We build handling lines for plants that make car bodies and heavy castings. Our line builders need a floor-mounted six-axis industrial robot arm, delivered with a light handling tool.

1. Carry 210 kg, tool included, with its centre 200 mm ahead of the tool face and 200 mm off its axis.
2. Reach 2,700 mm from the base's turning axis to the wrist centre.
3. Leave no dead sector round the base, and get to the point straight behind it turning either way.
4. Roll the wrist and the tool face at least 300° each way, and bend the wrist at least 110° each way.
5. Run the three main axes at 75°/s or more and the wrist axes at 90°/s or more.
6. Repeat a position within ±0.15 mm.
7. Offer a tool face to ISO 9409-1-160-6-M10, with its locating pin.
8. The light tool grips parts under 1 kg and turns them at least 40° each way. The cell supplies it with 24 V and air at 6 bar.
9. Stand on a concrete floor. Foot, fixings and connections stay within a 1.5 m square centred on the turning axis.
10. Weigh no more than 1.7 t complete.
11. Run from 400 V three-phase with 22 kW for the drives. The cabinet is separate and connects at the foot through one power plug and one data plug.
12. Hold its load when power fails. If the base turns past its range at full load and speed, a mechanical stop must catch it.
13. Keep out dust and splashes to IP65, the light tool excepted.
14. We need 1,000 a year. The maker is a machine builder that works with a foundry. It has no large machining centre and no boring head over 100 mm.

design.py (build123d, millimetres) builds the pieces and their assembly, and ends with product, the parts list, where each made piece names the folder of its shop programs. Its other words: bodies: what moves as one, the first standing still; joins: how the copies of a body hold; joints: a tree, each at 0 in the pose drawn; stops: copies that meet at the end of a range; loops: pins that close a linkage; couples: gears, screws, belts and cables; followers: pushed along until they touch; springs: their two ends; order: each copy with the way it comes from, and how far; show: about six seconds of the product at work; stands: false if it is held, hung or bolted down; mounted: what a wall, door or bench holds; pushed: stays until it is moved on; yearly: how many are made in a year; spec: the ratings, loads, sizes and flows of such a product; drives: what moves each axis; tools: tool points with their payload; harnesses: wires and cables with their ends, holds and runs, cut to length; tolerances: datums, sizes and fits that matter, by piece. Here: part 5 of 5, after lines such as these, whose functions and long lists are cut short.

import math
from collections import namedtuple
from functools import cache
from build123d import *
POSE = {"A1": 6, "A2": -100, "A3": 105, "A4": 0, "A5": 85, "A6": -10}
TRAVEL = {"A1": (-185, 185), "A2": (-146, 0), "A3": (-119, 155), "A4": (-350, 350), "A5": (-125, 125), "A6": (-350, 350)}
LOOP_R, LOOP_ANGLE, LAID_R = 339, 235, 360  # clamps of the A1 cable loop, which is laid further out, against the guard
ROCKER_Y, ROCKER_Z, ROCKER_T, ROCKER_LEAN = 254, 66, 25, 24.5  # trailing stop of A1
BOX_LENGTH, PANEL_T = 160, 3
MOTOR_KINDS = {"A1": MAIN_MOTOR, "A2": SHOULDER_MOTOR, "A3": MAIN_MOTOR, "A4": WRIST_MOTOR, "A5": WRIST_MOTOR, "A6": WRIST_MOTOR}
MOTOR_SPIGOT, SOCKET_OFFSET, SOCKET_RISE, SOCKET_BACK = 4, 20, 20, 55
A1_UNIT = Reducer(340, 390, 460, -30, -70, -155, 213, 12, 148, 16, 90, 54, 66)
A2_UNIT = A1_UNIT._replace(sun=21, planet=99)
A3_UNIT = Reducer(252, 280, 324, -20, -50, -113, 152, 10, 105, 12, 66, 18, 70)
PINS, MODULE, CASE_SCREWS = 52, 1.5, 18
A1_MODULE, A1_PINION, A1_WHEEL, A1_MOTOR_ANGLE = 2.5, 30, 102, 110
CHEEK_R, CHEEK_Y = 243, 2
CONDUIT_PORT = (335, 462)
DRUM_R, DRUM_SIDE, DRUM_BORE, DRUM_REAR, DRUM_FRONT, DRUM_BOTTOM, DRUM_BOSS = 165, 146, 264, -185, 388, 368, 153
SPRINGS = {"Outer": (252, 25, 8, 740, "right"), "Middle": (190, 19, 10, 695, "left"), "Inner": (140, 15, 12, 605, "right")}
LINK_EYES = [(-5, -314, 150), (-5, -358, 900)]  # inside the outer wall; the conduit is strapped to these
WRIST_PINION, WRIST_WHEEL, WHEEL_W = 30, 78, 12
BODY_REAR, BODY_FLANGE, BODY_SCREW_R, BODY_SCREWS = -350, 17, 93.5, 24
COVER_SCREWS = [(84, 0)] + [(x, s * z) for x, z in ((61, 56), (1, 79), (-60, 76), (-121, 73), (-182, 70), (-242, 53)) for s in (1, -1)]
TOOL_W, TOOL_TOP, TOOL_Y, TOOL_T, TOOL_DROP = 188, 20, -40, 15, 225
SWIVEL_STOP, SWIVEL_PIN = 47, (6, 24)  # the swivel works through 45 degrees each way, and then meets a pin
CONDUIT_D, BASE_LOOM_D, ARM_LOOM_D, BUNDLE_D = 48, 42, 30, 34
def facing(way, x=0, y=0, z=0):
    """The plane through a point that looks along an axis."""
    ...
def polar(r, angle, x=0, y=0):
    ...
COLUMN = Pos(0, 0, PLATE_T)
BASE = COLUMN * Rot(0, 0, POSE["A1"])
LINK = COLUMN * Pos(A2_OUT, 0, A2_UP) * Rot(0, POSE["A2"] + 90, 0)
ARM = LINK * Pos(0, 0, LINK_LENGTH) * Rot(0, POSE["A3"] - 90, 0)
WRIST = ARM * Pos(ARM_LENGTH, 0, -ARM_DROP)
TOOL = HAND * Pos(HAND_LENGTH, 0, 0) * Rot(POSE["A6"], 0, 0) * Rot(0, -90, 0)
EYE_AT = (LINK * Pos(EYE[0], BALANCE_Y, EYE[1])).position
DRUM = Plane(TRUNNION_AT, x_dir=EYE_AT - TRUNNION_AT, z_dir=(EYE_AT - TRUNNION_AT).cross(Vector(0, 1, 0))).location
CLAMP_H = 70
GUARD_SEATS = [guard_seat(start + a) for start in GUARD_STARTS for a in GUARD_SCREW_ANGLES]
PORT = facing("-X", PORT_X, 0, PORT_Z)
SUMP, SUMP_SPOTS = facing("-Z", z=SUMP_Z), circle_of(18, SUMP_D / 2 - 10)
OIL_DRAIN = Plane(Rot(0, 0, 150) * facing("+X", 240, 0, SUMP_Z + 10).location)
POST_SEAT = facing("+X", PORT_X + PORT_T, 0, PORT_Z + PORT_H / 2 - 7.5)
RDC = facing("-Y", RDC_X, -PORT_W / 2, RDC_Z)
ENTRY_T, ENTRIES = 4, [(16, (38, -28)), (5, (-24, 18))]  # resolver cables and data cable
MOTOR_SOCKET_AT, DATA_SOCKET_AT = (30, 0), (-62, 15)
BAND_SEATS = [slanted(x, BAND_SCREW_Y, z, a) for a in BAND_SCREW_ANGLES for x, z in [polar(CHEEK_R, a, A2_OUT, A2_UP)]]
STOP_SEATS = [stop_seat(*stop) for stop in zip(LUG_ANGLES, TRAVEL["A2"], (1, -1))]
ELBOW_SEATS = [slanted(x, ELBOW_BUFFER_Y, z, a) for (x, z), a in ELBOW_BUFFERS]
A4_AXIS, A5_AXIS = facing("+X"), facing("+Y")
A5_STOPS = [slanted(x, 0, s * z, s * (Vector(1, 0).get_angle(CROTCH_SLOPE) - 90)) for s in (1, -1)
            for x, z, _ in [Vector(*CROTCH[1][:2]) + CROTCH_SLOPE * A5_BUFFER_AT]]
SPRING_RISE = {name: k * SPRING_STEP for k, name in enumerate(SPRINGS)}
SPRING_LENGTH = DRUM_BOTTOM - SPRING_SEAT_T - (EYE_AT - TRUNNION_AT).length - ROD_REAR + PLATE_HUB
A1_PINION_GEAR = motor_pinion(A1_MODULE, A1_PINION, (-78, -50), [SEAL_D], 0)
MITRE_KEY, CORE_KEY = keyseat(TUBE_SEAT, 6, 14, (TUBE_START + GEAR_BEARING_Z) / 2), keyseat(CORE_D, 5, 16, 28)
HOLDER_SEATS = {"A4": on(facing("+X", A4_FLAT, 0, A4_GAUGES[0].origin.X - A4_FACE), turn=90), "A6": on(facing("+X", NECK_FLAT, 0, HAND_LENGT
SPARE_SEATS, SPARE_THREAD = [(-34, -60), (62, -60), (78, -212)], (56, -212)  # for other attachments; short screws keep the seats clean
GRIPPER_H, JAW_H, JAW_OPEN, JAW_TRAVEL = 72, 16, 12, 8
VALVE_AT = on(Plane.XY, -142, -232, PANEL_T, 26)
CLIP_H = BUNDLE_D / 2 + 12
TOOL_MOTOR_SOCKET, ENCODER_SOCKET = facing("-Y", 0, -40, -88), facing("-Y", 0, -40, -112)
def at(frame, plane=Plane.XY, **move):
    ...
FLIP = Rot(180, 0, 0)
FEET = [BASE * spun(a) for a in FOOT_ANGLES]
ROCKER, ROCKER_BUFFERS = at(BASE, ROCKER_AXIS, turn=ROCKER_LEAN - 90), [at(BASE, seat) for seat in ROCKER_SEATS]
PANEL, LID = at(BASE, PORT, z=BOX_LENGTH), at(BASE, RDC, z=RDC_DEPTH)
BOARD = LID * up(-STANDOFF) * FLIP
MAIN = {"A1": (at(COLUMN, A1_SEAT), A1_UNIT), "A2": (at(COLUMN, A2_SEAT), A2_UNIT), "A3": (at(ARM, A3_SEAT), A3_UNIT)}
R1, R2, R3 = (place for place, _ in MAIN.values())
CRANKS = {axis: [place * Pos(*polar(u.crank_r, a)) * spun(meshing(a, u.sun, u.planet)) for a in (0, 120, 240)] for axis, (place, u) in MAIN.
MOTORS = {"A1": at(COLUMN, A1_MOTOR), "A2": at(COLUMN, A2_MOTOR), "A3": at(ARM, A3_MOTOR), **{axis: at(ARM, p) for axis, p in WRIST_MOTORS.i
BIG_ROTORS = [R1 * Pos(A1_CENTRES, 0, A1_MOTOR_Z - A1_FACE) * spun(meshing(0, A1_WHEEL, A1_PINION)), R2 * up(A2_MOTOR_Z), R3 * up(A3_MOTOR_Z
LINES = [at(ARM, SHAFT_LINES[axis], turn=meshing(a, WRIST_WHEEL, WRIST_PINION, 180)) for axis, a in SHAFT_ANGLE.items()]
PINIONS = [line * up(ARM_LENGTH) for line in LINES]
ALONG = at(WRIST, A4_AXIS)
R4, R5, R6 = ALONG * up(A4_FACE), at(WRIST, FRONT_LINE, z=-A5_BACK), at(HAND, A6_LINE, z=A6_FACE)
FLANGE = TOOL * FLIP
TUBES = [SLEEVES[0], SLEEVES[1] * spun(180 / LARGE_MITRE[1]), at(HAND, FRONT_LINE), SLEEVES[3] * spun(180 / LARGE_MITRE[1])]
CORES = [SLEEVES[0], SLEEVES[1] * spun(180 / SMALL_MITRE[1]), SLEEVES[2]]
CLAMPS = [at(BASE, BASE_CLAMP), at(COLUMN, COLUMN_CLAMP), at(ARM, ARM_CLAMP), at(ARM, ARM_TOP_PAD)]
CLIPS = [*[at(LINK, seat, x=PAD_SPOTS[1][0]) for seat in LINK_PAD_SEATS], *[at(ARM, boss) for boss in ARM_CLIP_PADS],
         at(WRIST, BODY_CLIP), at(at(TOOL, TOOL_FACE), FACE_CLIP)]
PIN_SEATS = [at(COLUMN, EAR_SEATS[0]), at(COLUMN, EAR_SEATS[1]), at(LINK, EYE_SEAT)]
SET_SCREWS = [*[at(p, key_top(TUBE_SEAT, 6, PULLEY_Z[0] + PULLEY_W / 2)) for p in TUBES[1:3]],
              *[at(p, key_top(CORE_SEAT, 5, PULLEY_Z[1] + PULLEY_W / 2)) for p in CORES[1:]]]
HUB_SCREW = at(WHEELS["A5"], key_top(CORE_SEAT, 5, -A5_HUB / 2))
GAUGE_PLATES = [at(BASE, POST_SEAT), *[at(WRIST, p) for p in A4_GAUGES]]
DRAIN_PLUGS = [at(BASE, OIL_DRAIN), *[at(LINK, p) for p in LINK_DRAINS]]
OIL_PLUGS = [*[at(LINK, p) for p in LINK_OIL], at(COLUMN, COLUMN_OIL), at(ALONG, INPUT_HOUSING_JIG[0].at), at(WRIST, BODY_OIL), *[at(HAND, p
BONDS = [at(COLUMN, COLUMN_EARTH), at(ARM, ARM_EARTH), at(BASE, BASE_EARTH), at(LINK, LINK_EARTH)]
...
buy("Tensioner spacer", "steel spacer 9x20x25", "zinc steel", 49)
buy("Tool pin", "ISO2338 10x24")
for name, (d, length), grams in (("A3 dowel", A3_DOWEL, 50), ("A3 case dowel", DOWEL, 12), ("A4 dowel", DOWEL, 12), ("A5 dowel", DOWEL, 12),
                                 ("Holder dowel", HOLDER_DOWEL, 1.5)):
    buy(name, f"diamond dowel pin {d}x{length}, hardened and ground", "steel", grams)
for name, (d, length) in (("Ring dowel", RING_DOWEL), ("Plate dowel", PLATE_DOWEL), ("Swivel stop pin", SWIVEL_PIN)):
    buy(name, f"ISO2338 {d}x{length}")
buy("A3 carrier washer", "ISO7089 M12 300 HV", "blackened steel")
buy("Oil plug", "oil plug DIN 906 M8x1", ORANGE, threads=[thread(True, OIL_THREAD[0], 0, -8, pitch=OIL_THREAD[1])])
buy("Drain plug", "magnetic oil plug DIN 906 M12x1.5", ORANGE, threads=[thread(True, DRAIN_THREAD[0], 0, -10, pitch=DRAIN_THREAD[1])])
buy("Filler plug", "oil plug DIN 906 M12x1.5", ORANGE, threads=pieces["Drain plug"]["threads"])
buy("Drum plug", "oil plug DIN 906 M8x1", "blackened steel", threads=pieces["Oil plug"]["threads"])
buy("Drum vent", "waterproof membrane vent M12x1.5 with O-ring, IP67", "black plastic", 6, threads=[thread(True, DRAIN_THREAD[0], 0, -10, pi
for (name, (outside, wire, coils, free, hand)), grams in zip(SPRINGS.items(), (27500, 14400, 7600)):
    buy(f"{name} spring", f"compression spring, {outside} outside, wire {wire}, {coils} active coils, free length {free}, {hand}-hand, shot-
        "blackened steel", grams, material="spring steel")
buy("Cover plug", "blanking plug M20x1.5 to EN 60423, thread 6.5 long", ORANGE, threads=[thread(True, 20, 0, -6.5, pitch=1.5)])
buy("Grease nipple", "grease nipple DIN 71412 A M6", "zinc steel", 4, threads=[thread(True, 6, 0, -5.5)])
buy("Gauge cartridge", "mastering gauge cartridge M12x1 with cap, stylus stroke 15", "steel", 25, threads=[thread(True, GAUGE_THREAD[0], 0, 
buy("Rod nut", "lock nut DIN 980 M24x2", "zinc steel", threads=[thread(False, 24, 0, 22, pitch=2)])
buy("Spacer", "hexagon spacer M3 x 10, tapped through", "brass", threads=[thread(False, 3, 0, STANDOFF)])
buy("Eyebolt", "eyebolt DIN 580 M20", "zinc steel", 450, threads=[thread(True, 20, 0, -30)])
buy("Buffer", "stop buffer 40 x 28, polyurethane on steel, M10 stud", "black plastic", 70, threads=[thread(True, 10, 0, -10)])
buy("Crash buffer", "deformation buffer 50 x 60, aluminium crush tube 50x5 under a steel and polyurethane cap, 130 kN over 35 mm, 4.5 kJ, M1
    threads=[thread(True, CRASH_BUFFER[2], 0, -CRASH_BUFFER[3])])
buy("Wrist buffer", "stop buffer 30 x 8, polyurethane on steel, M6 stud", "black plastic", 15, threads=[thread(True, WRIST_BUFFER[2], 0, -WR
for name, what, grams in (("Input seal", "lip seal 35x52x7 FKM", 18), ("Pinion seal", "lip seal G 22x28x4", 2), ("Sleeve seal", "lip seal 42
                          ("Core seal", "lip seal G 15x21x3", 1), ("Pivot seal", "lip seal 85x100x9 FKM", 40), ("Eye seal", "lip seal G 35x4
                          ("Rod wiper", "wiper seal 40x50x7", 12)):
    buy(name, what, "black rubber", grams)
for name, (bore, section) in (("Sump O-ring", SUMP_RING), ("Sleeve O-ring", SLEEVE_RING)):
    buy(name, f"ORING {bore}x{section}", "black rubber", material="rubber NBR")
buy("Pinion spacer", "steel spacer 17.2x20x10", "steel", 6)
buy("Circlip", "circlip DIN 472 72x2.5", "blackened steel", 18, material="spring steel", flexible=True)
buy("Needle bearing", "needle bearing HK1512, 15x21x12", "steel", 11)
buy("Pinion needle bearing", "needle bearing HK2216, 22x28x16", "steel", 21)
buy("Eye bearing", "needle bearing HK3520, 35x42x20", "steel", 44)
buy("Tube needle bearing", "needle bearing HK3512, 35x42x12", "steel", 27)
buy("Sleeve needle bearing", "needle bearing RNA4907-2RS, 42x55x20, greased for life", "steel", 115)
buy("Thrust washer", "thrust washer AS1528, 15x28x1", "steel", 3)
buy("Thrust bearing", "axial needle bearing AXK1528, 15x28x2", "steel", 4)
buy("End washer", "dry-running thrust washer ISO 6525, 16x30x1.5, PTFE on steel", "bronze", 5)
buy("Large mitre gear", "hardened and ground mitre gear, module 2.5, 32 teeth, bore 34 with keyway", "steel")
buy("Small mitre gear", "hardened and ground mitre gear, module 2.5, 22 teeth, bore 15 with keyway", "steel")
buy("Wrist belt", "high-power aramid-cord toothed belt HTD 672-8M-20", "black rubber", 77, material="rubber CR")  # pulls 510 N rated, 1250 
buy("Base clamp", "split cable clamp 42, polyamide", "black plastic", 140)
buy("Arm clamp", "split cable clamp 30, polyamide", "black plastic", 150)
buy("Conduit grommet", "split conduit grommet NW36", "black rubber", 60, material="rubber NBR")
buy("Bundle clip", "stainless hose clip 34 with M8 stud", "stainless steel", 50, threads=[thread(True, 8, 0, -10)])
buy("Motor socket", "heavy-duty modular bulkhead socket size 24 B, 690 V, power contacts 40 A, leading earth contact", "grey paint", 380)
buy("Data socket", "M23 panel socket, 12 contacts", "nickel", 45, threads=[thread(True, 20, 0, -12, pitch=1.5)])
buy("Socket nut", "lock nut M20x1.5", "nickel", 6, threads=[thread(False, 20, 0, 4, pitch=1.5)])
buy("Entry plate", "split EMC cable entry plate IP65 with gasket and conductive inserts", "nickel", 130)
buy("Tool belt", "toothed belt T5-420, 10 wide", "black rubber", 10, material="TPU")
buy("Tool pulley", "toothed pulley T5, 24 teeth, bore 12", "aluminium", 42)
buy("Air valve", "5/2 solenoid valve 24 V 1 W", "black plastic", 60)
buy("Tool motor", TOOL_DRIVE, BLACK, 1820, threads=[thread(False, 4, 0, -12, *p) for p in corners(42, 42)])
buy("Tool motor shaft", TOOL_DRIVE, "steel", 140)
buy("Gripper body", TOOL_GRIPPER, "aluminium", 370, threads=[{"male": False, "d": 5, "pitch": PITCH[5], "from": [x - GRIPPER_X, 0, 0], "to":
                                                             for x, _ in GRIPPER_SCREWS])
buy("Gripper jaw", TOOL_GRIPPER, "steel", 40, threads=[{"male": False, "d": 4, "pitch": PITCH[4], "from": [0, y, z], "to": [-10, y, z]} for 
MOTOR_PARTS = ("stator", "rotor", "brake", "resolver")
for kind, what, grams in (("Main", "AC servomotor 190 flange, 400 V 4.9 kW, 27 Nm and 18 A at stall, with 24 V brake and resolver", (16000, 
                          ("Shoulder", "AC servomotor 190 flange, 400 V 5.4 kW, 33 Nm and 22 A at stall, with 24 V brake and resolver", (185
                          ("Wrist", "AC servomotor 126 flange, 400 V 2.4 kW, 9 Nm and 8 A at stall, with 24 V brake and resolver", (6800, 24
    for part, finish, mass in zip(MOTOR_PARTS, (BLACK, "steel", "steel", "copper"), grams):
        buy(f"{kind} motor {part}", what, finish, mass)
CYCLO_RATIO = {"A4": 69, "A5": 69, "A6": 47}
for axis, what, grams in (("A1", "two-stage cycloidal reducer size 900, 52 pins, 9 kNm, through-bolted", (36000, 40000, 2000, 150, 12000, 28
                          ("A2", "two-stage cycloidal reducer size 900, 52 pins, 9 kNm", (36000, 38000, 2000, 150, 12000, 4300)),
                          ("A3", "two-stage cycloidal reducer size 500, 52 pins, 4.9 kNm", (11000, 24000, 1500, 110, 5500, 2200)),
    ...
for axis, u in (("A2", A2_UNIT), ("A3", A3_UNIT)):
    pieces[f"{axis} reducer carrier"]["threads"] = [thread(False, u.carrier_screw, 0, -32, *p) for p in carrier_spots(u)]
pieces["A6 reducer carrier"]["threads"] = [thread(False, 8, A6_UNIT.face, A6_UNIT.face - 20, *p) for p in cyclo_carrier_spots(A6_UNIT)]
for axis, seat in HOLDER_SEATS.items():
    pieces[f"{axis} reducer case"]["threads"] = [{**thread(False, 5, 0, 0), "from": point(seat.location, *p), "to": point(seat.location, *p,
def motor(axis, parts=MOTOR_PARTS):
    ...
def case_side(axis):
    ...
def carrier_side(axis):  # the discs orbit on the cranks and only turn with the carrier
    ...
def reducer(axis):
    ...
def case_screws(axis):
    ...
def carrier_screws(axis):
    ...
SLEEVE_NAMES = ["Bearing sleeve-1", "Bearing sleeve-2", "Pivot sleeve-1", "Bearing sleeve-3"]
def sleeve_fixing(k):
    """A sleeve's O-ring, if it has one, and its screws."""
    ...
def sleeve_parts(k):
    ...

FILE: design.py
TUBE_NAMES, CORE_NAMES = ["Input tube-1", "Cross tube-1", "Cross tube-2", "A6 shaft-1"], ["Input shaft-1", "Cross shaft-1", "A5 shaft-1"]


def tube_parts(k):
    needles = [*copies("Needle bearing", 2 * k, 2 * k - 1), f"Core seal-{k}", f"Thrust washer-{2 * k}"] if k < 4 else []
    return [TUBE_NAMES[k - 1], f"6207 inner-{k}", f"Large mitre gear-{k}", f"Mitre key-{k}", *needles]


def core_parts(k):
    return [CORE_NAMES[k - 1], f"Thrust washer-{2 * k - 1}", f"Thrust bearing-{k}", f"End washer-{k}", *([f"Small mitre gear-{k}", f"Core key-{k}"] if k < 3 else [])]


def bond(k):
    return [f"Toothed washer-{k}", f"Bond screw-{k}"]


STILL = ("stator", "brake", "resolver")
bodies = {
    "base": ["Base-1"],
    "rocker": ["Stop rocker-1"],
    "column": ["Column-1", "Oil plug-4", *bond(1), "Shoulder band-1", "Eyebolt-1", "Input seal-1", "Base clamp-2", "Conduit grommet-1", *copies("Clamp screw", 4, 3),
               *copies("Band screw", 3), *copies("Crash buffer", 2), "Filler plug-1", *copies("6206 outer", 2), *copies("Trunnion pin", 2), *copies("Pin screw", 4),
               *carrier_side("A1"), *carrier_screws("A1"), "A2 reducer carrier-1", *carrier_screws("A2"),
               *motor("A1", STILL), *motor("A2", STILL), *copies("Main motor screw", 8), "Stop pin-1", *copies("Gauge cartridge", 2), *copies("GE30 inner", 2)],
    "link arm": ["Link arm-1", "Eye pin-1", *copies("Pin screw", 6, 5), *copies("Oil plug", 3), *copies("Bundle clip", 2),
                 *case_side("A2"), *case_screws("A2"), *case_side("A3"), *case_screws("A3"), "Grease nipple-1", *bond(4),
                 *copies("Drain plug", 3, 2), *copies("A3 case dowel", 3)],
    "arm": ["Arm-1", "Motor adapter-1", "Input housing-1", "Input seal-2", *copies("Bundle clip", 4, 3), *copies("Adapter screw", 8), *copies("Buffer", 2),
            *copies("Arm clamp", 2), *copies("Clamp screw", 8, 5), *carrier_side("A3"), *carrier_screws("A3"), *case_side("A4"), *case_screws("A4"),
            *[c for axis in ("A3", "A4", "A5", "A6") for c in motor(axis, STILL)], *copies("Main motor screw", 12, 9), *copies("Wrist motor screw", 12),
            *copies("6903 outer", 3), *copies("Pinion needle bearing", 3), *copies("Pinion seal", 3), *copies("A3 dowel", 3), *copies("A3 carrier washer", 12),
            *copies("Retainer", 6), *copies("Retainer screw", 6), "Oil plug-5", *bond(2), "A4 gauge holder-1", *copies("Holder screw", 2), *copies("Gauge cartridge", 4, 3),
            *copies("Holder dowel", 2)],

    "wrist": ["Wrist body-1", "Output ring-1", "Wrist cover-1", "Cover plug-1", "A5 cap-1", "61817 inner-1", *copies("Zero plate", 2), *copies("Zero plate screw", 4),
              *copies("Ring screw", BODY_SCREWS), *copies("Cover screw", len(COVER_SCREWS)), *copies("Wrist belt", 2), *carrier_side("A4"), *carrier_screws("A4"),
              *case_side("A5"), *case_screws("A5"), *sleeve_parts(1), *sleeve_parts(2), *sleeve_parts(3),
              *copies("Tensioner", 2), "Tensioner spacer-1", "Short tensioner screw-1", "Long tensioner screw-1", "Oil plug-6", "Gauge cartridge-5",
              *copies("Wrist buffer", 2), "Bundle clip-5", *copies("A4 dowel", 3), *copies("Ring dowel", 4), *copies("Plate dowel", 6, 3)],
    "hand": ["Swing housing-1", "61817 outer-1", "Pivot seal-1", *carrier_side("A5"), *carrier_screws("A5"), *case_side("A6"), *case_screws("A6"), *sleeve_parts(4),
             *copies("Oil plug", 8, 7), *copies("A5 dowel", 3), "A6 gauge holder-1", *copies("Holder screw", 4, 3), *copies("Holder dowel", 4, 3), "Gauge cartridge-6"],
    "flange": ["Tool flange-1", *carrier_side("A6"), *carrier_screws("A6"), "Tool pin-1", "Top plate-1", "Face plate-1", "Tool motor-1", "Swivel block-1",
               "6001 outer-1", "6901 outer-1", "Tool belt-1", "Valve plate-1", "Air valve-1", "Bundle clip-6", *copies("Gusset", 2), *copies("Tool screw", 6),
               *copies("Frame screw", 8), *copies("Tool motor screw", 4), *copies("Block screw", 2), *copies("Spare seat screw", 3), *copies("Valve screw", 2),
               *copies("Swivel stop pin", 2), "Valve plate screw-1", "Valve plate bolt-1", "Valve plate nut-1"],
    "drum": ["Drum-1", "Drum cover-1", "Drum vent-1", *copies("Drum plug", 2), "Rod bush-1", "Rod wiper-1", "Grease nipple-2", "Spring seat-1", *copies("Drum screw", 4), *copies("GE30 outer", 2),
             *[f"{name} spring-1" for name in SPRINGS]],
    "rod": ["Piston rod-1", "Spring plate-1", "Rod nut-1", "Rod eye-1", *copies("Eye bearing", 2), *copies("Eye seal", 2)],
    **{f"{axis} crank {k}": [f"{axis} crank-{k}"] for axis in MAIN for k in (1, 2, 3)},
    **{f"A2 disc {k}": [f"A2 cycloid disc-{k}"] for k in (1, 2)},
    "A1 centre": ["Centre shaft-1", "Centre wheel-1", "Centre key-1", *copies("6206 inner", 2)],
    **{f"A{k} rotor": [motor(f"A{k}")[1], f"A{k} pinion-1", f"Pinion key-{k}"] for k in (1, 2, 3)},
    **{f"A{k + 3} rotor": [f"Wrist motor rotor-{k}", f"Drive shaft-{k}", f"Coupling-{k}", f"Coupling-{k + 3}", f"A{k + 3} pinion-1", f"6903 inner-{k}", f"Pinion spacer-{k}",
                           *[f"Shaft key-{k + n}" for n in (0, 3, 6)]] for k in (1, 2, 3)},
    "A4 input": ["A4 eccentric-1", "A4 wheel-1", "Wheel key-1", "Tube needle bearing-1"],
    "A5 centre": [*core_parts(1), "A5 wheel-1", "A5 wheel key-1", "Hub set screw-1"],
    "A5 cross": [*core_parts(2), "A5 pulley-1", "A5 pulley key-1", "Pulley set screw-3"],
    "A5 input": [*core_parts(3), "A5 pulley-2", "A5 pulley key-2", "Pulley set screw-4", "Shaft key-10", "A5 eccentric-1"],
    "A6 centre": [*tube_parts(1), "A6 wheel-1", "Wheel key-2"],
    "A6 cross": [*tube_parts(2), "A6 pulley-1", "A6 pulley key-1", "Pulley set screw-1"],
    "A6 pivot": [*tube_parts(3), "A6 pulley-2", "A6 pulley key-2", "Pulley set screw-2"],
    "A6 input": [*tube_parts(4), "Shaft key-11", "A6 eccentric-1"],
    "swivel": ["Swivel shaft-1", "6001 inner-1", "6901 inner-1", "Swivel key-1", "Tool pulley-2", "Gripper hanger-1", "Gripper body-1", *copies("Gripper screw", 2)],
    "swivel rotor": ["Tool motor shaft-1", "Tool pulley-1"],
    **{f"jaw {k}": [f"Gripper jaw-{k}", f"Finger-{k}", *copies("Finger screw", 2 * k, 2 * k - 1)] for k in (1, 2)},
}

# Two bearings float: the column slides down over the upper 6206, and the pivot sleeve through the 61817, so no press force crosses their balls.
PRESSED = [("Foot pin-1", "Floor plate-1"), ("Foot pin-2", "Floor plate-3"), ("Tool pin-1", "Tool flange-1"), ("Conduit grommet-1", "Column-1"),
           ("Input seal-1", "Column-1"), ("Input seal-2", "Arm-1"), ("Centre wheel-1", "Centre shaft-1"),
           ("6206 inner-1", "Centre shaft-1"), ("6206 inner-2", "Centre shaft-1"), ("6206 outer-1", "A1 reducer carrier-1"),
           ("Rod bush-1", "Drum-1"), ("Rod wiper-1", "Drum-1"), ("Stop pin-1", "Column-1"), ("Rocker pin-1", "Base-1"), ("Pivot seal-1", "Swing housing-1"),
           ("A4 wheel-1", "A4 eccentric-1"), ("Tube needle bearing-1", "A4 eccentric-1"), ("A5 wheel-1", "Input shaft-1"), ("A6 wheel-1", "Input tube-1"),
           ("61817 outer-1", "Swing housing-1"), ("Gripper hanger-1", "Swivel shaft-1"),
           ("Tool pulley-1", "Tool motor shaft-1"), ("Tool pulley-2", "Swivel shaft-1"), ("Pivot sleeve-1", "Wrist body-1")]
for seat, dowels in (("Base-1", copies("Plate dowel", 2)), ("Wrist body-1", copies("Plate dowel", 6, 3)), ("Link arm-1", copies("A3 case dowel", 3)),
                     ("A4 reducer case-1", copies("Holder dowel", 2)), ("A6 reducer case-1", copies("Holder dowel", 4, 3)),
                     ("Output ring-1", copies("A4 dowel", 3) + copies("Ring dowel", 4)), ("Swivel block-1", copies("Swivel stop pin", 2))):
    PRESSED += [(name, seat) for name in dowels]
for number in ("6001", "6901"):
    PRESSED += [(f"{number} inner-1", "Swivel shaft-1"), (f"{number} outer-1", "Swivel block-1")]
for k in (1, 2):
    PRESSED += [(f"Small mitre gear-{k}", CORE_NAMES[k - 1]), (f"A5 pulley-{k}", CORE_NAMES[k]), (f"A6 pulley-{k}", TUBE_NAMES[k]),
                (f"GE30 outer-{k}", "Drum-1"), (f"Eye bearing-{k}", "Rod eye-1"), (f"Eye seal-{k}", "Rod eye-1")]
for k in (1, 2, 3):
    pinion = f"A{k + 3} pinion-1"
    PRESSED += [(f"A{k} pinion-1", motor(f"A{k}")[1]), (f"Coupling-{k + 3}", f"Drive shaft-{k}"), (f"Coupling-{k + 3}", pinion),
                (f"Coupling-{k}", f"Wrist motor rotor-{k}"), (f"6903 inner-{k}", pinion),
                *[(f"{name}-{k}", "Input housing-1") for name in ("6903 outer", "Pinion needle bearing", "Pinion seal")],
                (f"A3 dowel-{k}", "Arm-1"), (f"A5 dowel-{k}", "Swing housing-1"), (f"Core seal-{k}", TUBE_NAMES[k - 1]),
                *[(needle, TUBE_NAMES[k - 1]) for needle in copies("Needle bearing", 2 * k, 2 * k - 1)]]
for k, name in enumerate(TUBE_NAMES, 1):
    PRESSED += [(f"Large mitre gear-{k}", name), (f"6207 inner-{k}", name),
                *[(f"{part}-{k}", SLEEVE_NAMES[k - 1]) for part in ("6207 outer", "Sleeve needle bearing", "Sleeve seal")]]
joins = [[a, b, "press"] for a, b in PRESSED] + [[f"Circlip-{k}", name, "snap"] for k, name in enumerate(SLEEVE_NAMES, 1)]


# ---- joints and gearing
def hinge(name, carrier, place, moves=None, **more):
    travel = {"range": [v - POSE[name] for v in TRAVEL[name]]} if name in TRAVEL else {}
    return {"name": name, "type": "hinge", "on": carrier, "moves": moves or name, "at": point(place), "axis": way(place), **travel, **more}


def couple(follows, drive, ratio, follower, driver, **more):
    return {"follows": follows, "drive": drive, **({"ratio": ratio} if ratio else {}), "between": [follower, driver], **more}


CARRIERS = {"A1": "column", "A2": "column", "A3": "arm"}
joints = [hinge("A1", "base", R1 * FLIP, "column"), hinge("A2", "column", R2, "link arm"), hinge("A3", "link arm", R3, "arm"),
          hinge("A4", "arm", R4, "wrist"), hinge("A5", "wrist", at(WRIST, A5_AXIS), "hand"), hinge("A6", "hand", R6, "flange"),
          hinge("rocker", "base", ROCKER, range=[-2 * ROCKER_LEAN, 0]), hinge("drum", "column", at(DRUM, facing("+Y")), range=[-20, 15]),
          {"name": "rod", "type": "slide", "on": "drum", "moves": "rod", "at": point(DRUM, DRUM_FRONT), "axis": way(ROD_AXIS), "range": [-4, 235]},
          *[hinge(f"{axis} crank {k}", CARRIERS[axis], place) for axis in MAIN for k, place in enumerate(CRANKS[axis], 1)],
          hinge("A1 centre", "column", R1), *[hinge(f"{axis} rotor", CARRIERS[axis], place) for axis, place in zip(MAIN, BIG_ROTORS)],
          *[hinge(f"{axis} rotor", "arm", line) for axis, line in zip(CYCLO_RATIO, LINES)], hinge("A4 input", "arm", R4),
          *[hinge(name, "wrist", place) for name, place in zip(("A5 centre", "A5 cross", "A5 input", "A6 centre", "A6 cross"), CORES + TUBES)],
          *[hinge(f"A2 disc {k}", "link arm", R2) for k in (1, 2)],
          hinge("A6 pivot", "hand", TUBES[2]), hinge("A6 input", "hand", TUBES[3]),  # the pivot tube lies on the A5 axis; its angle counts from the hand
          hinge("swivel", "flange", SWIVEL, range=[-SWIVEL_STOP, SWIVEL_STOP]), hinge("swivel rotor", "flange", TOOL_MOTOR),
          *[{"name": f"jaw {k}", "type": "slide", "on": "swivel", "moves": f"jaw {k}", "at": point(place), "axis": way(place, -1, 0, 0), "range": [0, JAW_TRAVEL]}
            for k, place in enumerate(JAWS, 1)]]
SPUR = WRIST_WHEEL / WRIST_PINION
couples = [*[couple(f"A2 disc {k}", "A2", -1, f"A2 cycloid disc-{k}", "A2 reducer case-1", unit=True) for k in (1, 2)],
           *[couple(f"{axis} crank {k}", drive, sign * PINS, f"{axis} crank-{k}", f"{axis} cycloid disc-1", unit=True)
             for axis, drive, sign in (("A1", "A1", 1), ("A2", "A2 disc 1", -1), ("A3", "A3", -1)) for k in (1, 2, 3)],
           couple("A1 centre", "A1 crank 1", -A1_UNIT.planet / A1_UNIT.sun, "Centre shaft-1", "A1 crank-1"),
           couple("A1 rotor", "A1 centre", -A1_WHEEL / A1_PINION, "A1 pinion-1", "Centre wheel-1"),
           couple("A2 rotor", "A2 crank 1", -A2_UNIT.planet / A2_UNIT.sun, "A2 pinion-1", "A2 crank-1"),
           couple("A3 rotor", "A3 crank 1", -A3_UNIT.planet / A3_UNIT.sun, "A3 pinion-1", "A3 crank-1"),
           *[couple(f"{axis} input", axis, sign * CYCLO_RATIO[axis], f"{axis} eccentric-1", f"{axis} cycloid disc-1", unit=True)
             for axis, sign in (("A4", -1), ("A5", 1), ("A6", -1))],
           couple("A4 rotor", "A4 input", -SPUR, "A4 pinion-1", "A4 wheel-1"),
           couple("A5 cross", "A5 input", None, "A5 pulley-1", "A5 pulley-2", belt="Wrist belt-2"),
           couple("A5 centre", "A5 cross", -1, "Small mitre gear-1", "Small mitre gear-2"),
           couple("A5 rotor", "A5 centre", SPUR, "A5 pinion-1", "A5 wheel-1"),
           couple("A6 pivot", "A6 input", -1, "Large mitre gear-3", "Large mitre gear-4"),
           couple("A6 cross", "A6 pivot", None, "A6 pulley-1", "A6 pulley-2", belt="Wrist belt-1"),
           couple("A6 centre", "A6 cross", -1, "Large mitre gear-1", "Large mitre gear-2"),
           couple("A6 rotor", "A6 centre", SPUR, "A6 pinion-1", "A6 wheel-1"),
           couple("swivel rotor", "swivel", None, "Tool pulley-1", "Tool pulley-2", belt="Tool belt-1")]
# Rated: the motors' 27, 33, 27 and 9 N m through 216, 245, 202, 179, 179 and 122 to 1, at 70 to 85% efficiency.
# Weight and payload, 240 from the flange, ask up to 4.3 kN m of A3 and 11 of A2. The springs leave 5.1 of that to the drive, and 5.3 leaning fully back.
drives = [{"joint": axis, "by": motor(axis, MOTOR_PARTS[:2]), "rated": rated, "peak": peak, "speed": speed, "brake": True}
          for axis, rated, peak, speed in (("A1", 4600, 13000, 86), ("A2", 6800, 16000, 84), ("A3", 4600, 12000, 84),
                                           ("A4", 1280, 3400, 100), ("A5", 1150, 2800, 110), ("A6", 780, 1700, 184))]
# The wrist's shafts are nested, so the controller adds 2.6 times the angle of A4 to the A5 motor, and 2.6 times those of A4 and A5 to the A6 motor.
drives[4]["with"], drives[5]["with"] = "A4", "A5"
drives += [{"joint": "swivel", "by": ["Tool motor-1", "Tool motor shaft-1"], "rated": 6, "peak": 8, "speed": 180, "brake": True},
           *[{"joint": f"jaw {k}", "by": ["Gripper body-1", f"Gripper jaw-{k}"], "rated": 65, "peak": 100, "speed": 80} for k in (1, 2)]]


# ---- order of assembly; each piece comes from the +z side of the place named, or from the -z side if the travel is negative
def put(what, place=None, travel=0):
    step = {"put": [what] if isinstance(what, str) else what}
    return {**step, "from": way(place, z=travel), "travel": abs(travel)} if place else step


def group(name, place, travel, *steps):
    return [{"group": name, "steps": list(steps)}, put(f"@{name}", place, travel)]


def singly(name, places, travel, first=1):
    return [put(f"{name}-{k}", place, travel) for k, place in enumerate(places, first)]


def bearing(number, k, place, travel):
    return put([f"{number} inner-{k}", f"{number} outer-{k}"], place, travel)


def keyed(name, place, seat):
    return put(name, at(place, seat.at), 8)


def fit_main_motor(k):
    place = BIG_ROTORS[k - 1]
    return [*group(f"A{k} motor", place, 400, put(motor(f"A{k}")),
                   *group(f"A{k} keyed pinion", place, -70, put(f"A{k} pinion-1"), keyed(f"Pinion key-{k}", place, A1_PINION_GEAR.keyseats[0]))),
            put(copies("Main motor screw", 4 * k, 4 * k - 3), place, 330)]


def fit_sleeve(k):
    """A bearing sleeve is built up with its shafts and mitre gears, then screwed in. Needles, seal and ball bearing each go against a shoulder;
    the tube slides through the first two and is pressed into the third, whose inner ring stands on the press's anvil."""
    place, (rings, screws) = TUBES[k - 1], sleeve_fixing(k)
    steps = [put(SLEEVE_NAMES[k - 1]), *[put(name, place, -80) for name in (*rings, f"Sleeve needle bearing-{k}", f"Sleeve seal-{k}")],
             bearing("6207", k, place, -40), put(f"Circlip-{k}", place, -20),
             put(TUBE_NAMES[k - 1], place, 100), keyed(f"Mitre key-{k}", place, MITRE_KEY), put(f"Large mitre gear-{k}", place, -40)]
    if k < 4:
        gear_on = [keyed(f"Core key-{k}", CORES[k - 1], CORE_KEY), put(f"Small mitre gear-{k}", place, -30)] if k < 3 else [keyed("Shaft key-10", CORES[2], CORE_KEY)]
        steps += [put(f"Needle bearing-{2 * k - 1}", place, -30), put(f"Needle bearing-{2 * k}", place, 30), put(f"Core seal-{k}", place, 30),
                  *group(f"core {k}", place, -320, put(CORE_NAMES[k - 1]), *gear_on,
                         *[put(name, place, 320) for name in (f"Thrust washer-{2 * k - 1}", f"Thrust bearing-{k}", f"Thrust washer-{2 * k}")])]
    else:
        steps.append(keyed("Shaft key-11", place, MITRE_KEY))
    return [*group(f"sleeve {k}", place, 320, *steps), put(screws, place, 60)]


def fit_pulleys(axis, places, belt_number):
    return [*[keyed(f"{axis} pulley key-{k}", place, MITRE_KEY) for k, place in enumerate(places, 1)],
            put(copies(f"{axis} pulley", 2), places[0], 70),
            *[{"put": [f"Pulley set screw-{k}"], "path": [[(25 if axis == "A6" else 35) * v for v in way(SET_SCREWS[k - 1])], [0, -70, 0]]}
              for k in (2 * belt_number - 1, 2 * belt_number)],
            {"put": [f"Wrist belt-{belt_number}"], "in_place": "wound"}]  # the endless belt goes on together with its pulleys


def fit_pinion(k):
    place = PINIONS[k - 1]
    return [put(f"Pinion seal-{k}", place, 80), put(f"Pinion needle bearing-{k}", place, 80), put(f"A{k + 3} pinion-1", place, 190),
            bearing("6903", k, place, -70), put(f"Pinion spacer-{k}", place, -60), keyed(f"Shaft key-{k + 6}", place, MITRE_KEY)]


def fit_bond(k):
    return [put(name, BONDS[k - 1], 30) for name in bond(k)]


def under_column(name, k, count):
    """The fasteners of one floor plate come in from the side, then down."""
    return {"put": copies(name, count * k, count * (k - 1) + 1), "path": [[0, 0, 66], [400 * v for v in way(FEET[k - 1], 1, 0, 0)]]}


def fit_plate(k):
    """The floor plates are bolted under the foot, and so become the template for their anchors."""
    steps = [put(f"Floor plate-{k}"), put(f"Foot pin-{(k + 1) // 2}", BASE, 50)]
    return [*(group(f"floor plate {k}", BASE, -60, *steps) if k % 2 else [put(f"Floor plate-{k}", BASE, -60)]),
            under_column("Foot washer", k, 2), under_column("Foot bolt", k, 2)]


def fit_shaft(k):
    place = LINES[k - 1]
    return group(f"drive line {k}", place, -60, put(f"Drive shaft-{k}"), keyed([f"Shaft key-{k}", f"Shaft key-{k + 3}"], place, MITRE_KEY),
                 put(f"Coupling-{k + 3}", place, 50))


CLAMP_NAMES = copies("Base clamp", 2) + copies("Arm clamp", 2)


def fit_clamp(k):
    return [put(CLAMP_NAMES[k - 1], CLAMPS[k - 1], 60), put(copies("Clamp screw", 2 * k, 2 * k - 1), CLAMPS[k - 1], 90)]


NEAR = facing("-Y").location
order = [
    *group("foot", BASE, 100, put("Base-1"), *fit_clamp(1), *fit_bond(3), put("Drain plug-1", at(BASE, OIL_DRAIN), 20),
           *singly("Crash buffer", ROCKER_BUFFERS, 14, 3), put("Stop rocker-1", ROCKER, 50), put("Rocker pin-1", ROCKER, 70),
           *[put(what, at(BASE, POST_SEAT), 20) for what in (copies("Plate dowel", 2), "Gauge post-1", copies("Post screw", 2))],
           put(reducer("A1"), R1, 200), put(case_screws("A1"), R1, 100),
           *group("centre gear", R1, 80, put("Centre shaft-1"), keyed("Centre key-1", R1, MITRE_KEY), put("Centre wheel-1", R1, 60),
                  bearing("6206", 1, R1, -30), bearing("6206", 2, R1, 30)),
           *group("column", R1, 200, put("Column-1"), *fit_clamp(2), put("Input seal-1", NEAR, 50), put("Conduit grommet-1", NEAR, 30),
                  put("Filler plug-1", R2, 230), put(["Eyebolt-1", "Oil plug-4"], BASE, 50), *fit_bond(1), put("Stop pin-1", BASE, -60)),
           put(carrier_screws("A1"), R1, -220), put("Sump O-ring-1", BASE, -150), put("Sump cover-1", BASE, -150), put(copies("Sump screw", len(SUMP_SPOTS)), BASE, -150),
           *[step for k in (1, 2, 3, 4) for step in fit_plate(k)]),
    *[under_column(name, k, 3) for name in ("Anchor", "Anchor washer", "Anchor nut") for k in (1, 2, 3, 4)],
    *group("link arm", NEAR, 100, put("Link arm-1"), put(copies("Oil plug", 3), NEAR, 30), *fit_bond(4),
           *singly("Drain plug", DRAIN_PLUGS[1:3], 20, 2), put(copies("A3 case dowel", 3), R3, 30),
           put(reducer("A2"), R2, 150), put(case_screws("A2"), R2, 100), put(reducer("A3"), R3, 120), put(case_screws("A3"), R3, 80)),
    put(carrier_screws("A2"), R2, 300), *singly("Crash buffer", [at(COLUMN, s) for s in STOP_SEATS], 14),
    *group("arm", R3, 100, put("Arm-1"), put(["Input seal-2", *copies("A3 dowel", 3)], NEAR, 50), *singly("Buffer", [at(ARM, s) for s in ELBOW_SEATS], 20)),
    put(copies("A3 carrier washer", 12), R3, 320), put(carrier_screws("A3"), R3, 320),
    put("Motor adapter-1", R3, 40), put(copies("Adapter screw", 8), R3, 60), *[step for k in (1, 2, 3) for step in fit_main_motor(k)],
    *group("wrist", ALONG, 760, put("Wrist body-1"), *singly("Wrist buffer", [at(WRIST, p) for p in A5_STOPS], 20), *fit_sleeve(1), *fit_sleeve(2),
           *group("hand", R6, 260, put("Swing housing-1"), put(copies("A5 dowel", 3), NEAR, -60), put("Pivot seal-1", NEAR, 40), bearing("61817", 1, NEAR, 30),
                  *fit_sleeve(4), put(reducer("A6"), R6, 80), put(case_screws("A6"), R6, 80), put("Tool flange-1", R6, 30), put(carrier_screws("A6"), R6, 60)),
           put(reducer("A5"), NEAR, -100), put(carrier_screws("A5"), NEAR, -110), put("A5 cap-1", NEAR, -30), put(case_screws("A5"), NEAR, -60),
           *fit_sleeve(3), *fit_pulleys("A6", TUBES[1:3], 1), put(copies("End washer", 3, 2), NEAR, 50), *fit_pulleys("A5", CORES[1:], 2),
           put("Tensioner spacer-1", NEAR, 60), put(copies("Tensioner", 2), NEAR, 60), put(["Short tensioner screw-1", "Long tensioner screw-1"], NEAR, 70),
           put("Wrist cover-1", NEAR, 60), put(copies("Cover screw", len(COVER_SCREWS)), NEAR, 60), put("Cover plug-1", NEAR, 30),
           *group("output ring", ALONG, -220, put("Output ring-1"), put(copies("A4 dowel", 3), ALONG, -30), put(copies("Ring dowel", 4), ALONG, 30)),
           put(copies("Ring screw", BODY_SCREWS), ALONG, -70),
           *group("A4 reducer", ALONG, -200, put(reducer("A4")), put("Tube needle bearing-1", ALONG, -30), keyed("Wheel key-1", TUBES[0], MITRE_KEY),
                  put(case_screws("A4"), ALONG, 200)),
           put(carrier_screws("A4"), ALONG, -160), put("A4 wheel-1", ALONG, -60), keyed("Wheel key-2", TUBES[0], MITRE_KEY), put("A6 wheel-1", ALONG, -50),
           put("End washer-1", ALONG, -30), keyed("A5 wheel key-1", CORES[0], CORE_KEY), put("A5 wheel-1", ALONG, -40), put("Hub set screw-1", HUB_SCREW, 70),
           *group("input housing", ALONG, -80, put("Input housing-1"), *[step for k in (1, 2, 3) for step in fit_pinion(k)],
                  put(copies("Retainer", 6), ALONG, -70), put(copies("Retainer screw", 6), ALONG, -70)),
           *[step for k in (1, 2, 3) for step in fit_shaft(k)]),
    *singly("Oil plug", OIL_PLUGS[4:], 12, 5), *fit_bond(2),
    *[put(what, GAUGE_PLATES[k], 30) for k in (1, 2) for what in (copies("Plate dowel", 2 * k + 2, 2 * k + 1), f"Zero plate-{k}", copies("Zero plate screw", 2 * k, 2 * k - 1))],
    *[put(what, HOLDERS[k - 1], 40) for k, axis in enumerate(HOLDER_SEATS, 1)
      for what in (copies("Holder dowel", 2 * k, 2 * k - 1), f"{axis} gauge holder-1", copies("Holder screw", 2 * k, 2 * k - 1))],
    *singly("Gauge cartridge", GAUGES, 30),
    *[step for k, axis in enumerate(CYCLO_RATIO, 1) for step in group(f"{axis} motor", ALONG, -120, put(motor(axis)), put(f"Coupling-{k}", ALONG, 50))],
    put(copies("Wrist motor screw", 12), ALONG, -230),
    group("counterbalance", DRUM, 1, put("Drum-1"), put(copies("Drum plug", 2), ROD_AXIS, 20), put("Rod bush-1", ROD_AXIS, 60), put("Rod wiper-1", ROD_AXIS, 30),
          *[bearing("GE30", k, place, 40) for k, place in enumerate(TRUNNIONS, 1)], put("Spring seat-1", ROD_AXIS, -600),
          *[put(f"{name} spring-1", ROD_AXIS, -600) for name in SPRINGS],
          *group("piston", ROD_AXIS, -700, put("Piston rod-1"), put("Spring plate-1", ROD_AXIS, -80), put("Rod nut-1", ROD_AXIS, -60)),
          *group("eye", ROD_AXIS, 60, put("Rod eye-1"), *[put(f"Eye {name}-{k}", NEAR, travel) for name in ("bearing", "seal") for k, travel in ((1, 40), (2, -40))]),
          put("Drum cover-1", ROD_AXIS, -40), put(copies("Drum screw", 4), ROD_AXIS, -60), put("Drum vent-1", ROD_AXIS, -30))[0],
    {"put": ["@counterbalance"], "path": [[160 * v for v in way(ROD_AXIS, z=-1)], [-200, 0, 450]]},
    *singly("Trunnion pin", PIN_SEATS[:2], 80), put("Eye pin-1", NEAR, 130),
    *[put(copies("Pin screw", 2 * k, 2 * k - 1), place, 40) for k, place in enumerate(PIN_SEATS, 1)], *singly("Grease nipple", NIPPLES, 20),
    put("Shoulder band-1", at(COLUMN, BAND_SEATS[1]), 120), *singly("Band screw", [at(COLUMN, p) for p in BAND_SEATS], 30),
    *fit_clamp(3), *fit_clamp(4), *singly("Bundle clip", CLIPS[:5], 30),
    *group("junction boxes", PANEL, 60, put("Connector box-1"), put("Converter box-1", LID, 40), put("Entry plate-1", LID, 130),
           put(copies("Entry screw", 2), LID, 130)),
    *group("connector panel", PANEL, 60, put("Connector panel-1"), put(["Motor socket-1", "Data socket-1"], PANEL, 40), put(copies("Socket screw", 4), PANEL, 40),
           put(["Socket nut-1", *copies("Toothed washer", 9, 5), *copies("Socket lock nut", 4)], PANEL, -40),
           put(copies("Earth screw", 5), PANEL, -40), put(copies("Earth nut", 5), PANEL, 30)),
    put(copies("Panel screw", 4), PANEL, 200),
    *group("converter", LID, 60, put("Converter lid-1"), put(copies("Spacer", 4), BOARD, 20), put(copies("Board screw", 4), LID, 20),
           put("Converter board-1", BOARD, 20), put(copies("Board screw", 8, 5), BOARD, 20)),
    put(copies("Box screw", 4), LID, 40),
    *singly("Cable guard", [at(BASE, facing(side)) for side in ("+Y", "-Y")], 300), *singly("Guard screw", [at(BASE, p) for p in GUARD_SEATS], 20),
    put("Tool pin-1", FLANGE, 30),
    *group("tool frame", FLANGE, 40, put("Face plate-1"), put(copies("Gusset", 2), FACE, 30), put(copies("Frame screw", 8, 5), FACE, -40),
           put("Top plate-1", TOOL, 30), put(copies("Frame screw", 4), TOOL, 40)),
    put(copies("Tool screw", 6), FLANGE, 60), put(["Tool motor-1", "Tool motor shaft-1"], FACE, -60), put(copies("Tool motor screw", 4), FACE, 40),
    *group("swivel", FACE, -60, put("Swivel block-1"), put(copies("Swivel stop pin", 2), FACE, -30),
           *group("swivel shaft", FACE, 90, put("Swivel shaft-1"), bearing("6001", 1, FACE, -80), bearing("6901", 1, FACE, -50)),
           keyed("Swivel key-1", SWIVEL, MITRE_KEY),
           *group("gripper", FACE, -40, put(["Gripper body-1", *copies("Gripper jaw", 2)]), put("Gripper hanger-1", TOOL, 30), put(copies("Gripper screw", 2), TOOL, 40),
                  *singly("Finger", [at(p, facing("+X")) for p in JAWS], 30),
                  *[put(copies("Finger screw", 2 * k, 2 * k - 1), at(p, facing("+X")), 30) for k, p in enumerate(JAWS, 1)])),
    put(copies("Block screw", 2), FACE, 40), put(copies("Tool pulley", 2), FACE, 30), {"put": ["Tool belt-1"], "in_place": "wound"},
    put("Valve plate-1", FACE, -20), put("Valve plate screw-1", FACE, -30), put(["Valve plate bolt-1", *copies("Spare seat screw", 3)], FACE, 30),
    put("Valve plate nut-1", FACE, -20), put("Air valve-1", FACE, 30), put(copies("Valve screw", 2), FACE, 40),
    put("Bundle clip-6", CLIPS[5], 30),
]

# ---- Wiring. The cabinet with its drives, contactors and stop circuit is left out: the cables end at the base's two sockets.
# Motor socket: 3 x 400 V from the servo stages, at stall 18 A for A1 and A3 (4 mm2), 22 A for A2 (6 mm2, on 40 A crimp contacts of that size)
#   and 8 A each for A4 to A6 (1.5 mm2), for a second three times that; two 24 V brake rails of 3 A, for A1 to A3 and for A4 to A6,
#   in the motors' cables. Protective earth comes in on the leading contact and goes to
#   the panel, and from there to column, arm, base and link arm: each wire has a screw of its own, with a toothed washer on a bare spot.
# Data socket: 24 V 0.4 A and RS-422, each pair clamped by a TVS array, for the converter board, which makes 12 V and 3.3 V and reads each motor's resolver and
#   winding sensor through a screened cable from J1 to J6; the screens are earthed in the entry plate.
# Tool bundle, from the cell's own cabinet: 24 V 2 A for the stepper, 24 V 0.1 A and SSI for its absolute encoder, 24 V 0.3 A for its brake,
#   24 V for the valve, and air at 6 bar.
DATA_NETS = ["+24V", "GND", "TX_P", "TX_N", "RX_P", "RX_N"]
COLOURS = ["white", "brown", "green", "yellow", "grey", "pink", "blue", "red"]
CONDUIT = "conduit 36"


def resolver_nets(k):
    return ["EXC_P", "EXC_N", f"SIN{k}", "VMID", f"COS{k}", "VMID", f"TEMP{k}", "GND"]


def plug(copy, by, place, x, y, z, **more):
    return {"on": copy, "by": by, "at": point(place, x, y, z), "out": way(place, z=-1), "row": way(place, 1, 0, 0), **more}


def motor_plug(k, by, x):
    m = MOTOR_KINDS[f"A{k}"]
    return plug(motor(f"A{k}")[0], by, MOTORS[f"A{k}"], x, m.side / 2 + SOCKET_RISE, m.length - SOCKET_BACK, keyed="by length and label")


def motor_cable(k):
    size, amps, rail = (6, 22, 0) if k == 2 else (4, 18, 0) if k < 4 else (1.5, 8, 1)
    cores = [[f"{phase}{k}", str(6 * k - 5 + n), str(n + 1), colour, amps] for n, (phase, colour) in enumerate(zip("UVW", ("brown", "black", "grey")))]
    cores += [["PE", str(6 * k - 2), "4", "green-yellow"], [f"BRAKE{rail + 1}_P", str(6 * k - 1), "5", "red 0.5 mm2", 1], [f"BRAKE{rail + 1}_N", str(6 * k), "6", "blue 0.5 mm2", 1]]
    return {"kind": f"4x{size}+2x0.5 screened robot cable", "from": "motors", "to": f"power {k}", "cores": cores}


def signal_cable(start, end, nets):
    return {"kind": f"{len(nets)}x0.14 screened robot cable", "from": start, "to": end,
            "cores": [[net, str(n), str(n), colour, 0.4 if net in DATA_NETS[:2] else 0.05] for n, (net, colour) in enumerate(zip(nets, COLOURS), 1)]}


def hold(place, at, along, **by):
    return {**by, "at": point(place, *at), "along": way(place, *along)}


def led(place, *points):
    return [point(place, *p) for p in points]


def round_base(r, z, *angles):
    return led(BASE, *[(*polar(r, a), z) for a in angles])


def lug(screw, place, x, y):
    return {"on": screw, "by": "ring M6", "at": point(place, z=TOOTHED_T), "out": way(place, x, y, 0), "row": way(place)}


EARTHED = {"column": (-0.3, 1), "arm": (0, -1), "base": (0, -1), "link": (-1, 0)}  # the way each earth wire leaves its screw
robot_harness = {
    "name": "Robot", "after": "Arm clamp-2",
    "ends": {"motors": plug("Motor socket-1", "heavy-duty 40", PANEL, *MOTOR_SOCKET_AT, PANEL_T - 14, amps=40, fitted_in_place=True),
             **{f"stud {k}": lug(f"Earth screw-{k}", place, 0, -1) for k, place in enumerate(STUDS, 1)},
             **{f"{name} earth": lug(f"Bond screw-{k}", BONDS[k - 1], *out) for k, (name, out) in enumerate(EARTHED.items(), 1)},
             **{f"board {k}": {"board": "Converter board-1", "ref": f"J{k}", "keyed": "by label"} for k in range(1, 7)},
             **{f"power {k}": motor_plug(k, "M23 6", -SOCKET_OFFSET) | ({"mm2": 6} if k == 2 else {}) for k in range(1, 7)},
             **{f"resolver {k}": motor_plug(k, "M17 8", SOCKET_OFFSET) for k in range(1, 7)}},
    "holds": {**{name: hold(place, (0, 0, CLAMP_H / 2), (1, 0, 0), by=clamp) for name, place, clamp in zip(("base", "column", "elbow", "arm"), CLAMPS, CLAMP_NAMES)},
              "window": hold(at(BASE, RDC), (*ENTRIES[0][1], 5), (0, 0, -1), by="Entry plate-1"),
              "studs": hold(PANEL, (0, -42, -80), (0, 0, -1)),
              "port": hold(at(BASE, PORT), (0, 0, -40), (0, 0, -1)),
              "deck": hold(COLUMN, (-236, 30, 390), (0.2, 0.7, 0.7)),
              "cheek": hold(COLUMN, (CONDUIT_PORT[0], CHEEK_Y + 6, CONDUIT_PORT[1]), (0, -1, 0), by="Conduit grommet-1"),
              **{name: hold(LINK, (x, y + 25 + d / 2, z), (0, 0, 1), tie="Link arm-1")
                 for name, d, (x, y, z) in zip(("link foot", "link head"), (CONDUIT_D, ARM_LOOM_D), LINK_EYES)},
              "rear": hold(ARM, (-165, 160, -60), (0, 0, -1))},
    "runs": [["motors", 139, "port"], *[[f"stud {k}", 95 + 12 * abs(k - 3), "studs"] for k in range(1, 6)], ["studs", 135, "port"], ["port", 160, "base earth"],
             *[[f"board {k}", length, "window"] for k, length in enumerate((146, 141, 137, 139, 131, 127), 1)], ["window", 190, "port"],
             {"via": ["port", 370, *round_base(320, 100, 205), "base"], "cover": "braid"},
             {"via": ["base", 1860, *round_base(LAID_R, 60, 270, 300, 330, 350), *round_base(LAID_R, 170, 370), *round_base(LAID_R, 280, 350, 330, 300, 270), "column"],
              "cover": "braid"},
             {"via": ["column", 380, *led(COLUMN, (-255, -200, 288), (-285, -110, 325)), "deck"], "cover": "braid"},
             ["deck", 250, "power 1"], ["deck", 285, "resolver 1"],
             ["deck", 160, *led(COLUMN, (-226, 66, 426), (-208, 82, 440), (-190, 58, 428)), "column earth"], ["arm", 300, *led(ARM, (-80, 60, 185), (-150, 100, 135)), "arm earth"],
             ["link foot", 215, *led(LINK, (10, -270, 190), (35, -275, 150), (30, -283, 80)), "link earth"],
             *[["deck", 900, *led(COLUMN, (-245, 90, 560), (-200, 110, 735), (-60, 135, 760), (120, 140, 750)), f"{kind} 2"] for kind in ("power", "resolver")],
             {"via": ["deck", 755, *led(COLUMN, (-140, 25, 470), (20, 25, 478), (110, 90, 478), (240, 150, 470)), "cheek"], "cover": "braid"},
             {"via": ["cheek", 800, *led(COLUMN, (270, -85, 442), (210, -175, 442), (195, -250, 465), (250, -262, 545), (315, -240, 630), (350, -235, 760)), "link foot"],
              "cover": CONDUIT},
             {"via": ["link foot", 760, "link head"], "cover": "sleeve"},
             {"via": ["link head", 1010, *led(LINK, (-70, -295, 1130), (-112, -300, 1255), (-45, -305, 1360), (70, -300, 1350)), "elbow"], "cover": "sleeve"},
             {"via": ["elbow", 630, *led(ARM, (355, -265, 98), (370, -180, 98), (320, -100, 110), (220, -75, 150), (110, -65, 183)), "arm"], "cover": "sleeve"},
             ["arm", 340, "power 3"], ["arm", 355, "resolver 3"], ["arm", 330, "power 4"], ["arm", 330, "resolver 4"],
             {"via": ["arm", 455, *led(ARM, (-80, 50, 180), (-155, 135, 80)), "rear"], "cover": "braid"},
             *[["rear", length, *led(ARM, (-160, 140, -170)), end] for end, length in (("power 5", 390), ("resolver 5", 350), ("power 6", 290), ("resolver 6", 220))]],
    "wires": [["PE", "motors.PE", "stud 1.1", "4 mm2 green-yellow"],
              *[["PE", f"stud {k}.1", f"{name} earth.1", "4 mm2 green-yellow flex"] for k, name in enumerate(EARTHED, 2)]],
    "cables": [*[motor_cable(k) for k in range(1, 7)], *[signal_cable(f"board {k}", f"resolver {k}", resolver_nets(k)) for k in range(1, 7)]]}
data_harness = {
    "name": "Data", "after": "@connector panel",
    "ends": {"board": {"board": "Converter board-1", "ref": "J7"}, "socket": plug("Data socket-1", "solder", PANEL, *DATA_SOCKET_AT, PANEL_T - 12, pitch=2.5)},
    "holds": {"window": hold(at(BASE, RDC), (*ENTRIES[1][1], 5), (0, 0, -1), by="Entry plate-1")},
    "runs": [["board", 135, "window", 120, "socket"]],
    "cables": [signal_cable("board", "socket", DATA_NETS)]}

VALVE = at(VALVE_PLATE, VALVE_AT, z=8)
ENCODER_NETS = ["ENC_0V", "ENC_24V", "CLOCK_P", "CLOCK_N", "DATA_P", "DATA_N", "SWIVEL_BRAKE_P", "SWIVEL_BRAKE_N"]  # the brake shares the encoder's socket
TOOL_CONDUIT = "conduit 25"


def port(copy, by, place, plane, **more):
    return plug(copy, by, at(place, plane, flip=True), 0, 0, 0, **more)


# The loop under the arm is cut long enough to wind up over the whole travel of A4
ARM_LOOP = [(390, 200, -160), (450, 350, -200), (570, 480, -200), (700, 430, -175), (760, 260, -130)]
# Past the clip on the wrist, a bow on its far side pays out what A5 and A6 ask for
WRIST_BOW = [(980, 240, -15), (950, 420, 20), (920, 600, 10), (1000, 610, -60), (1050, 420, -130), (1040, 230, -205), (985, 110, -275)]

tool_harness = {
    "name": "Tool",
    "ends": {"cell": {"by": "open", "at": [-290, 600, 10], "out": [-0.3, 0.45, 0.8]},
             "stepper": port("Tool motor-1", "M12 4", TOOL_MOTOR, TOOL_MOTOR_SOCKET), "encoder": port("Tool motor-1", "M12 8", TOOL_MOTOR, ENCODER_SOCKET),
             "coil": port("Air valve-1", "M8 3", VALVE, facing("+Y", -20, 9)), "air": port("Air valve-1", "fitting", VALVE, facing("+Y", 0, 9))},
    "holds": {**{f"clip {k}": hold(place, (0, 0, CLIP_H), (0, 1, 0), by=f"Bundle clip-{k}") for k, place in enumerate(CLIPS, 1)},
              "tail": hold(FACE, (-25, -340, 38), (1, -0.6, 0)), "fork": hold(FACE, (SPARE_THREAD[0], -TOOL_DROP - 12, -TOOL_T / 2), (0, 0, -1))},
    "runs": [{"via": ["cell", 3180, [-380, 740, 220], [-300, 870, 290], [-100, 780, 200], [150, 540, 90], [330, 405, 70], [480, 200, 85], [559, 14, 110], [631, -144, 150],
                      [652, -297, 190], [615, -400, 240], [549, -440, 300], [498, -440, 380], [423, -420, 585], "clip 1",
                      885, *led(LINK, (25, -392, 436), (2, -400, 660), (30, -400, 910)), "clip 2",
                      880, *led(LINK, (22, -395, 1147), (22, -380, 1230)), *led(ARM, (96, -365, 45), (190, -355, 45), (310, -335, 40), (400, -245, 55), (395, -110, 85)), "clip 3",
                      195, *led(ARM, (325, 85, 75)), "clip 4",
                      1165, *led(ARM, *ARM_LOOP), "clip 5",
                      1490, *led(ARM, *WRIST_BOW), "clip 6",
                      235, *led(FACE, (-105, -255, 25)), "tail"], "cover": TOOL_CONDUIT},
             ["tail", 215, *led(FACE, (50, -320, 45)), "fork"], ["fork", 140, "stepper"], ["fork", 165, "encoder"],
             ["clip 6", 100, "coil"], ["clip 6", 85, "air"]],
    "cables": [{"kind": "4x0.75 screened robot cable", "from": "cell", "to": "stepper",
                "cores": [[net, str(n), str(n), colour, 2] for n, (net, colour) in enumerate(zip(("STEP_A", "STEP_AN", "STEP_B", "STEP_BN"), COLOURS), 1)]},
               {"kind": "2x0.34 robot cable", "from": "cell", "to": "coil", "cores": [["RELEASE", "5", "1", "brown", 0.05], ["0V", "6", "3", "blue", 0.05]]},
               {"kind": "8x0.14 screened robot cable", "from": "cell", "to": "encoder",
                "cores": [[net, str(n + 6), str(n), colour, 0.3 if "BRAKE" in net else 0.1] for n, (net, colour) in enumerate(zip(ENCODER_NETS, COLOURS), 1)]},
               {"kind": "PU hose 6x4", "d": 6, "from": "cell", "to": "air"}]}
# The valve's outlet that has air without current feeds the gripper's closing side.
air_harness = {
    "name": "Gripper air",
    "ends": {"valve": port("Air valve-1", "fitting", VALVE, facing("-Y", 0, -9), pitch=12),
             "gripper": port("Gripper body-1", "fitting", GRIPPER, facing("-X", -32, -24), pitch=18)},
    "runs": [["valve", 250, *led(FACE, (-112, -310, -2), (-90, -350, -45)), "gripper"]],
    "cables": [{"kind": "PU hose 4x2.5", "d": 4, "from": "valve", "to": "gripper"}] * 2}
harnesses = [robot_harness, data_harness, tool_harness, air_harness]

product = {
    "name": "Six-axis industrial robot, 210 kg, with handling tool",
    "yearly": 1000,
    "pieces": pieces,
    "bodies": bodies,
    "joins": joins,
    "joints": joints,
    "loops": [{"between": ["rod", "link arm"], "at": list(EYE_AT), "axis": [0, 1, 0]}],
    "couples": couples,
    "followers": [{"joint": "rocker", "between": ["Stop rocker-1", "Stop pin-1"], "pushed": True}],
    "stops": [{"joint": "rocker", "at": angle, "between": ["Stop rocker-1", f"Crash buffer-{k}"]} for k, angle in ((3, 0), (4, -2 * ROCKER_LEAN))]
             + [{"joint": "swivel", "at": side * SWIVEL_STOP, "between": ["Gripper hanger-1", f"Swivel stop pin-{k}"]} for k, side in ((1, 1), (2, -1))],
    "drives": drives,
    "springs": [{"copy": f"{name} spring-1", "from": ["rod", point(SPRING_SEAT, z=rise)], "to": ["drum", point(SPRING_SEAT, z=SPRING_LENGTH - rise)]}
                for name, rise in SPRING_RISE.items()],
    "tools": [{"on": "Tool flange-1", "at": point(FLANGE), "payload_kg": 210}],  # the robot's rating; the small gripper takes parts of under 1 kg
    # Each pair is screwed together at the bench, and its dowel holes are reamed in one pass, through the first piece into the second.
    # The two are then marked, parted and washed, and stay a pair.
    "tolerances": {"together": [["Output ring", "Wrist body"], ["Zero plate", "Wrist body"], ["Gauge post", "Base"]]},
    "harnesses": harnesses,
    "order": order,
    "show": [{"move": {"A2": 45, "A3": -10, "A5": -35}, "seconds": 1.2},
             {"move": {"jaw 1": JAW_TRAVEL, "jaw 2": JAW_TRAVEL}, "seconds": 0.3},
             {"move": {"A1": -30, "A2": 10, "A3": -40, "A5": -115, "A6": -90}, "seconds": 1.4},
             {"move": {"A1": -50, "A4": 60}, "seconds": 0.7},
             {"move": {"A1": -70, "A4": 0}, "seconds": 0.7},
             {"move": {"A1": -100, "A2": 55, "A3": -35, "A5": -20, "A6": 45, "swivel": 30}, "seconds": 1.5},
             {"move": {"jaw 1": 0, "jaw 2": 0}, "seconds": 0.3},
             {"move": {"A1": 0, "A2": 0, "A3": 0, "A5": 0, "A6": 0, "swivel": 0}, "seconds": 1.6}],
    "stands": False,
    "mounted": copies("Floor plate", 4) + copies("Anchor", 12),
    "spec": {"grams": 1267000 + 55000 + 7000,  # the robot, and an estimate for floor plates and tool
             "volts": 400, "watts": 22000, "mates": [["Tool flange-1", "PCD 160"]]},
}
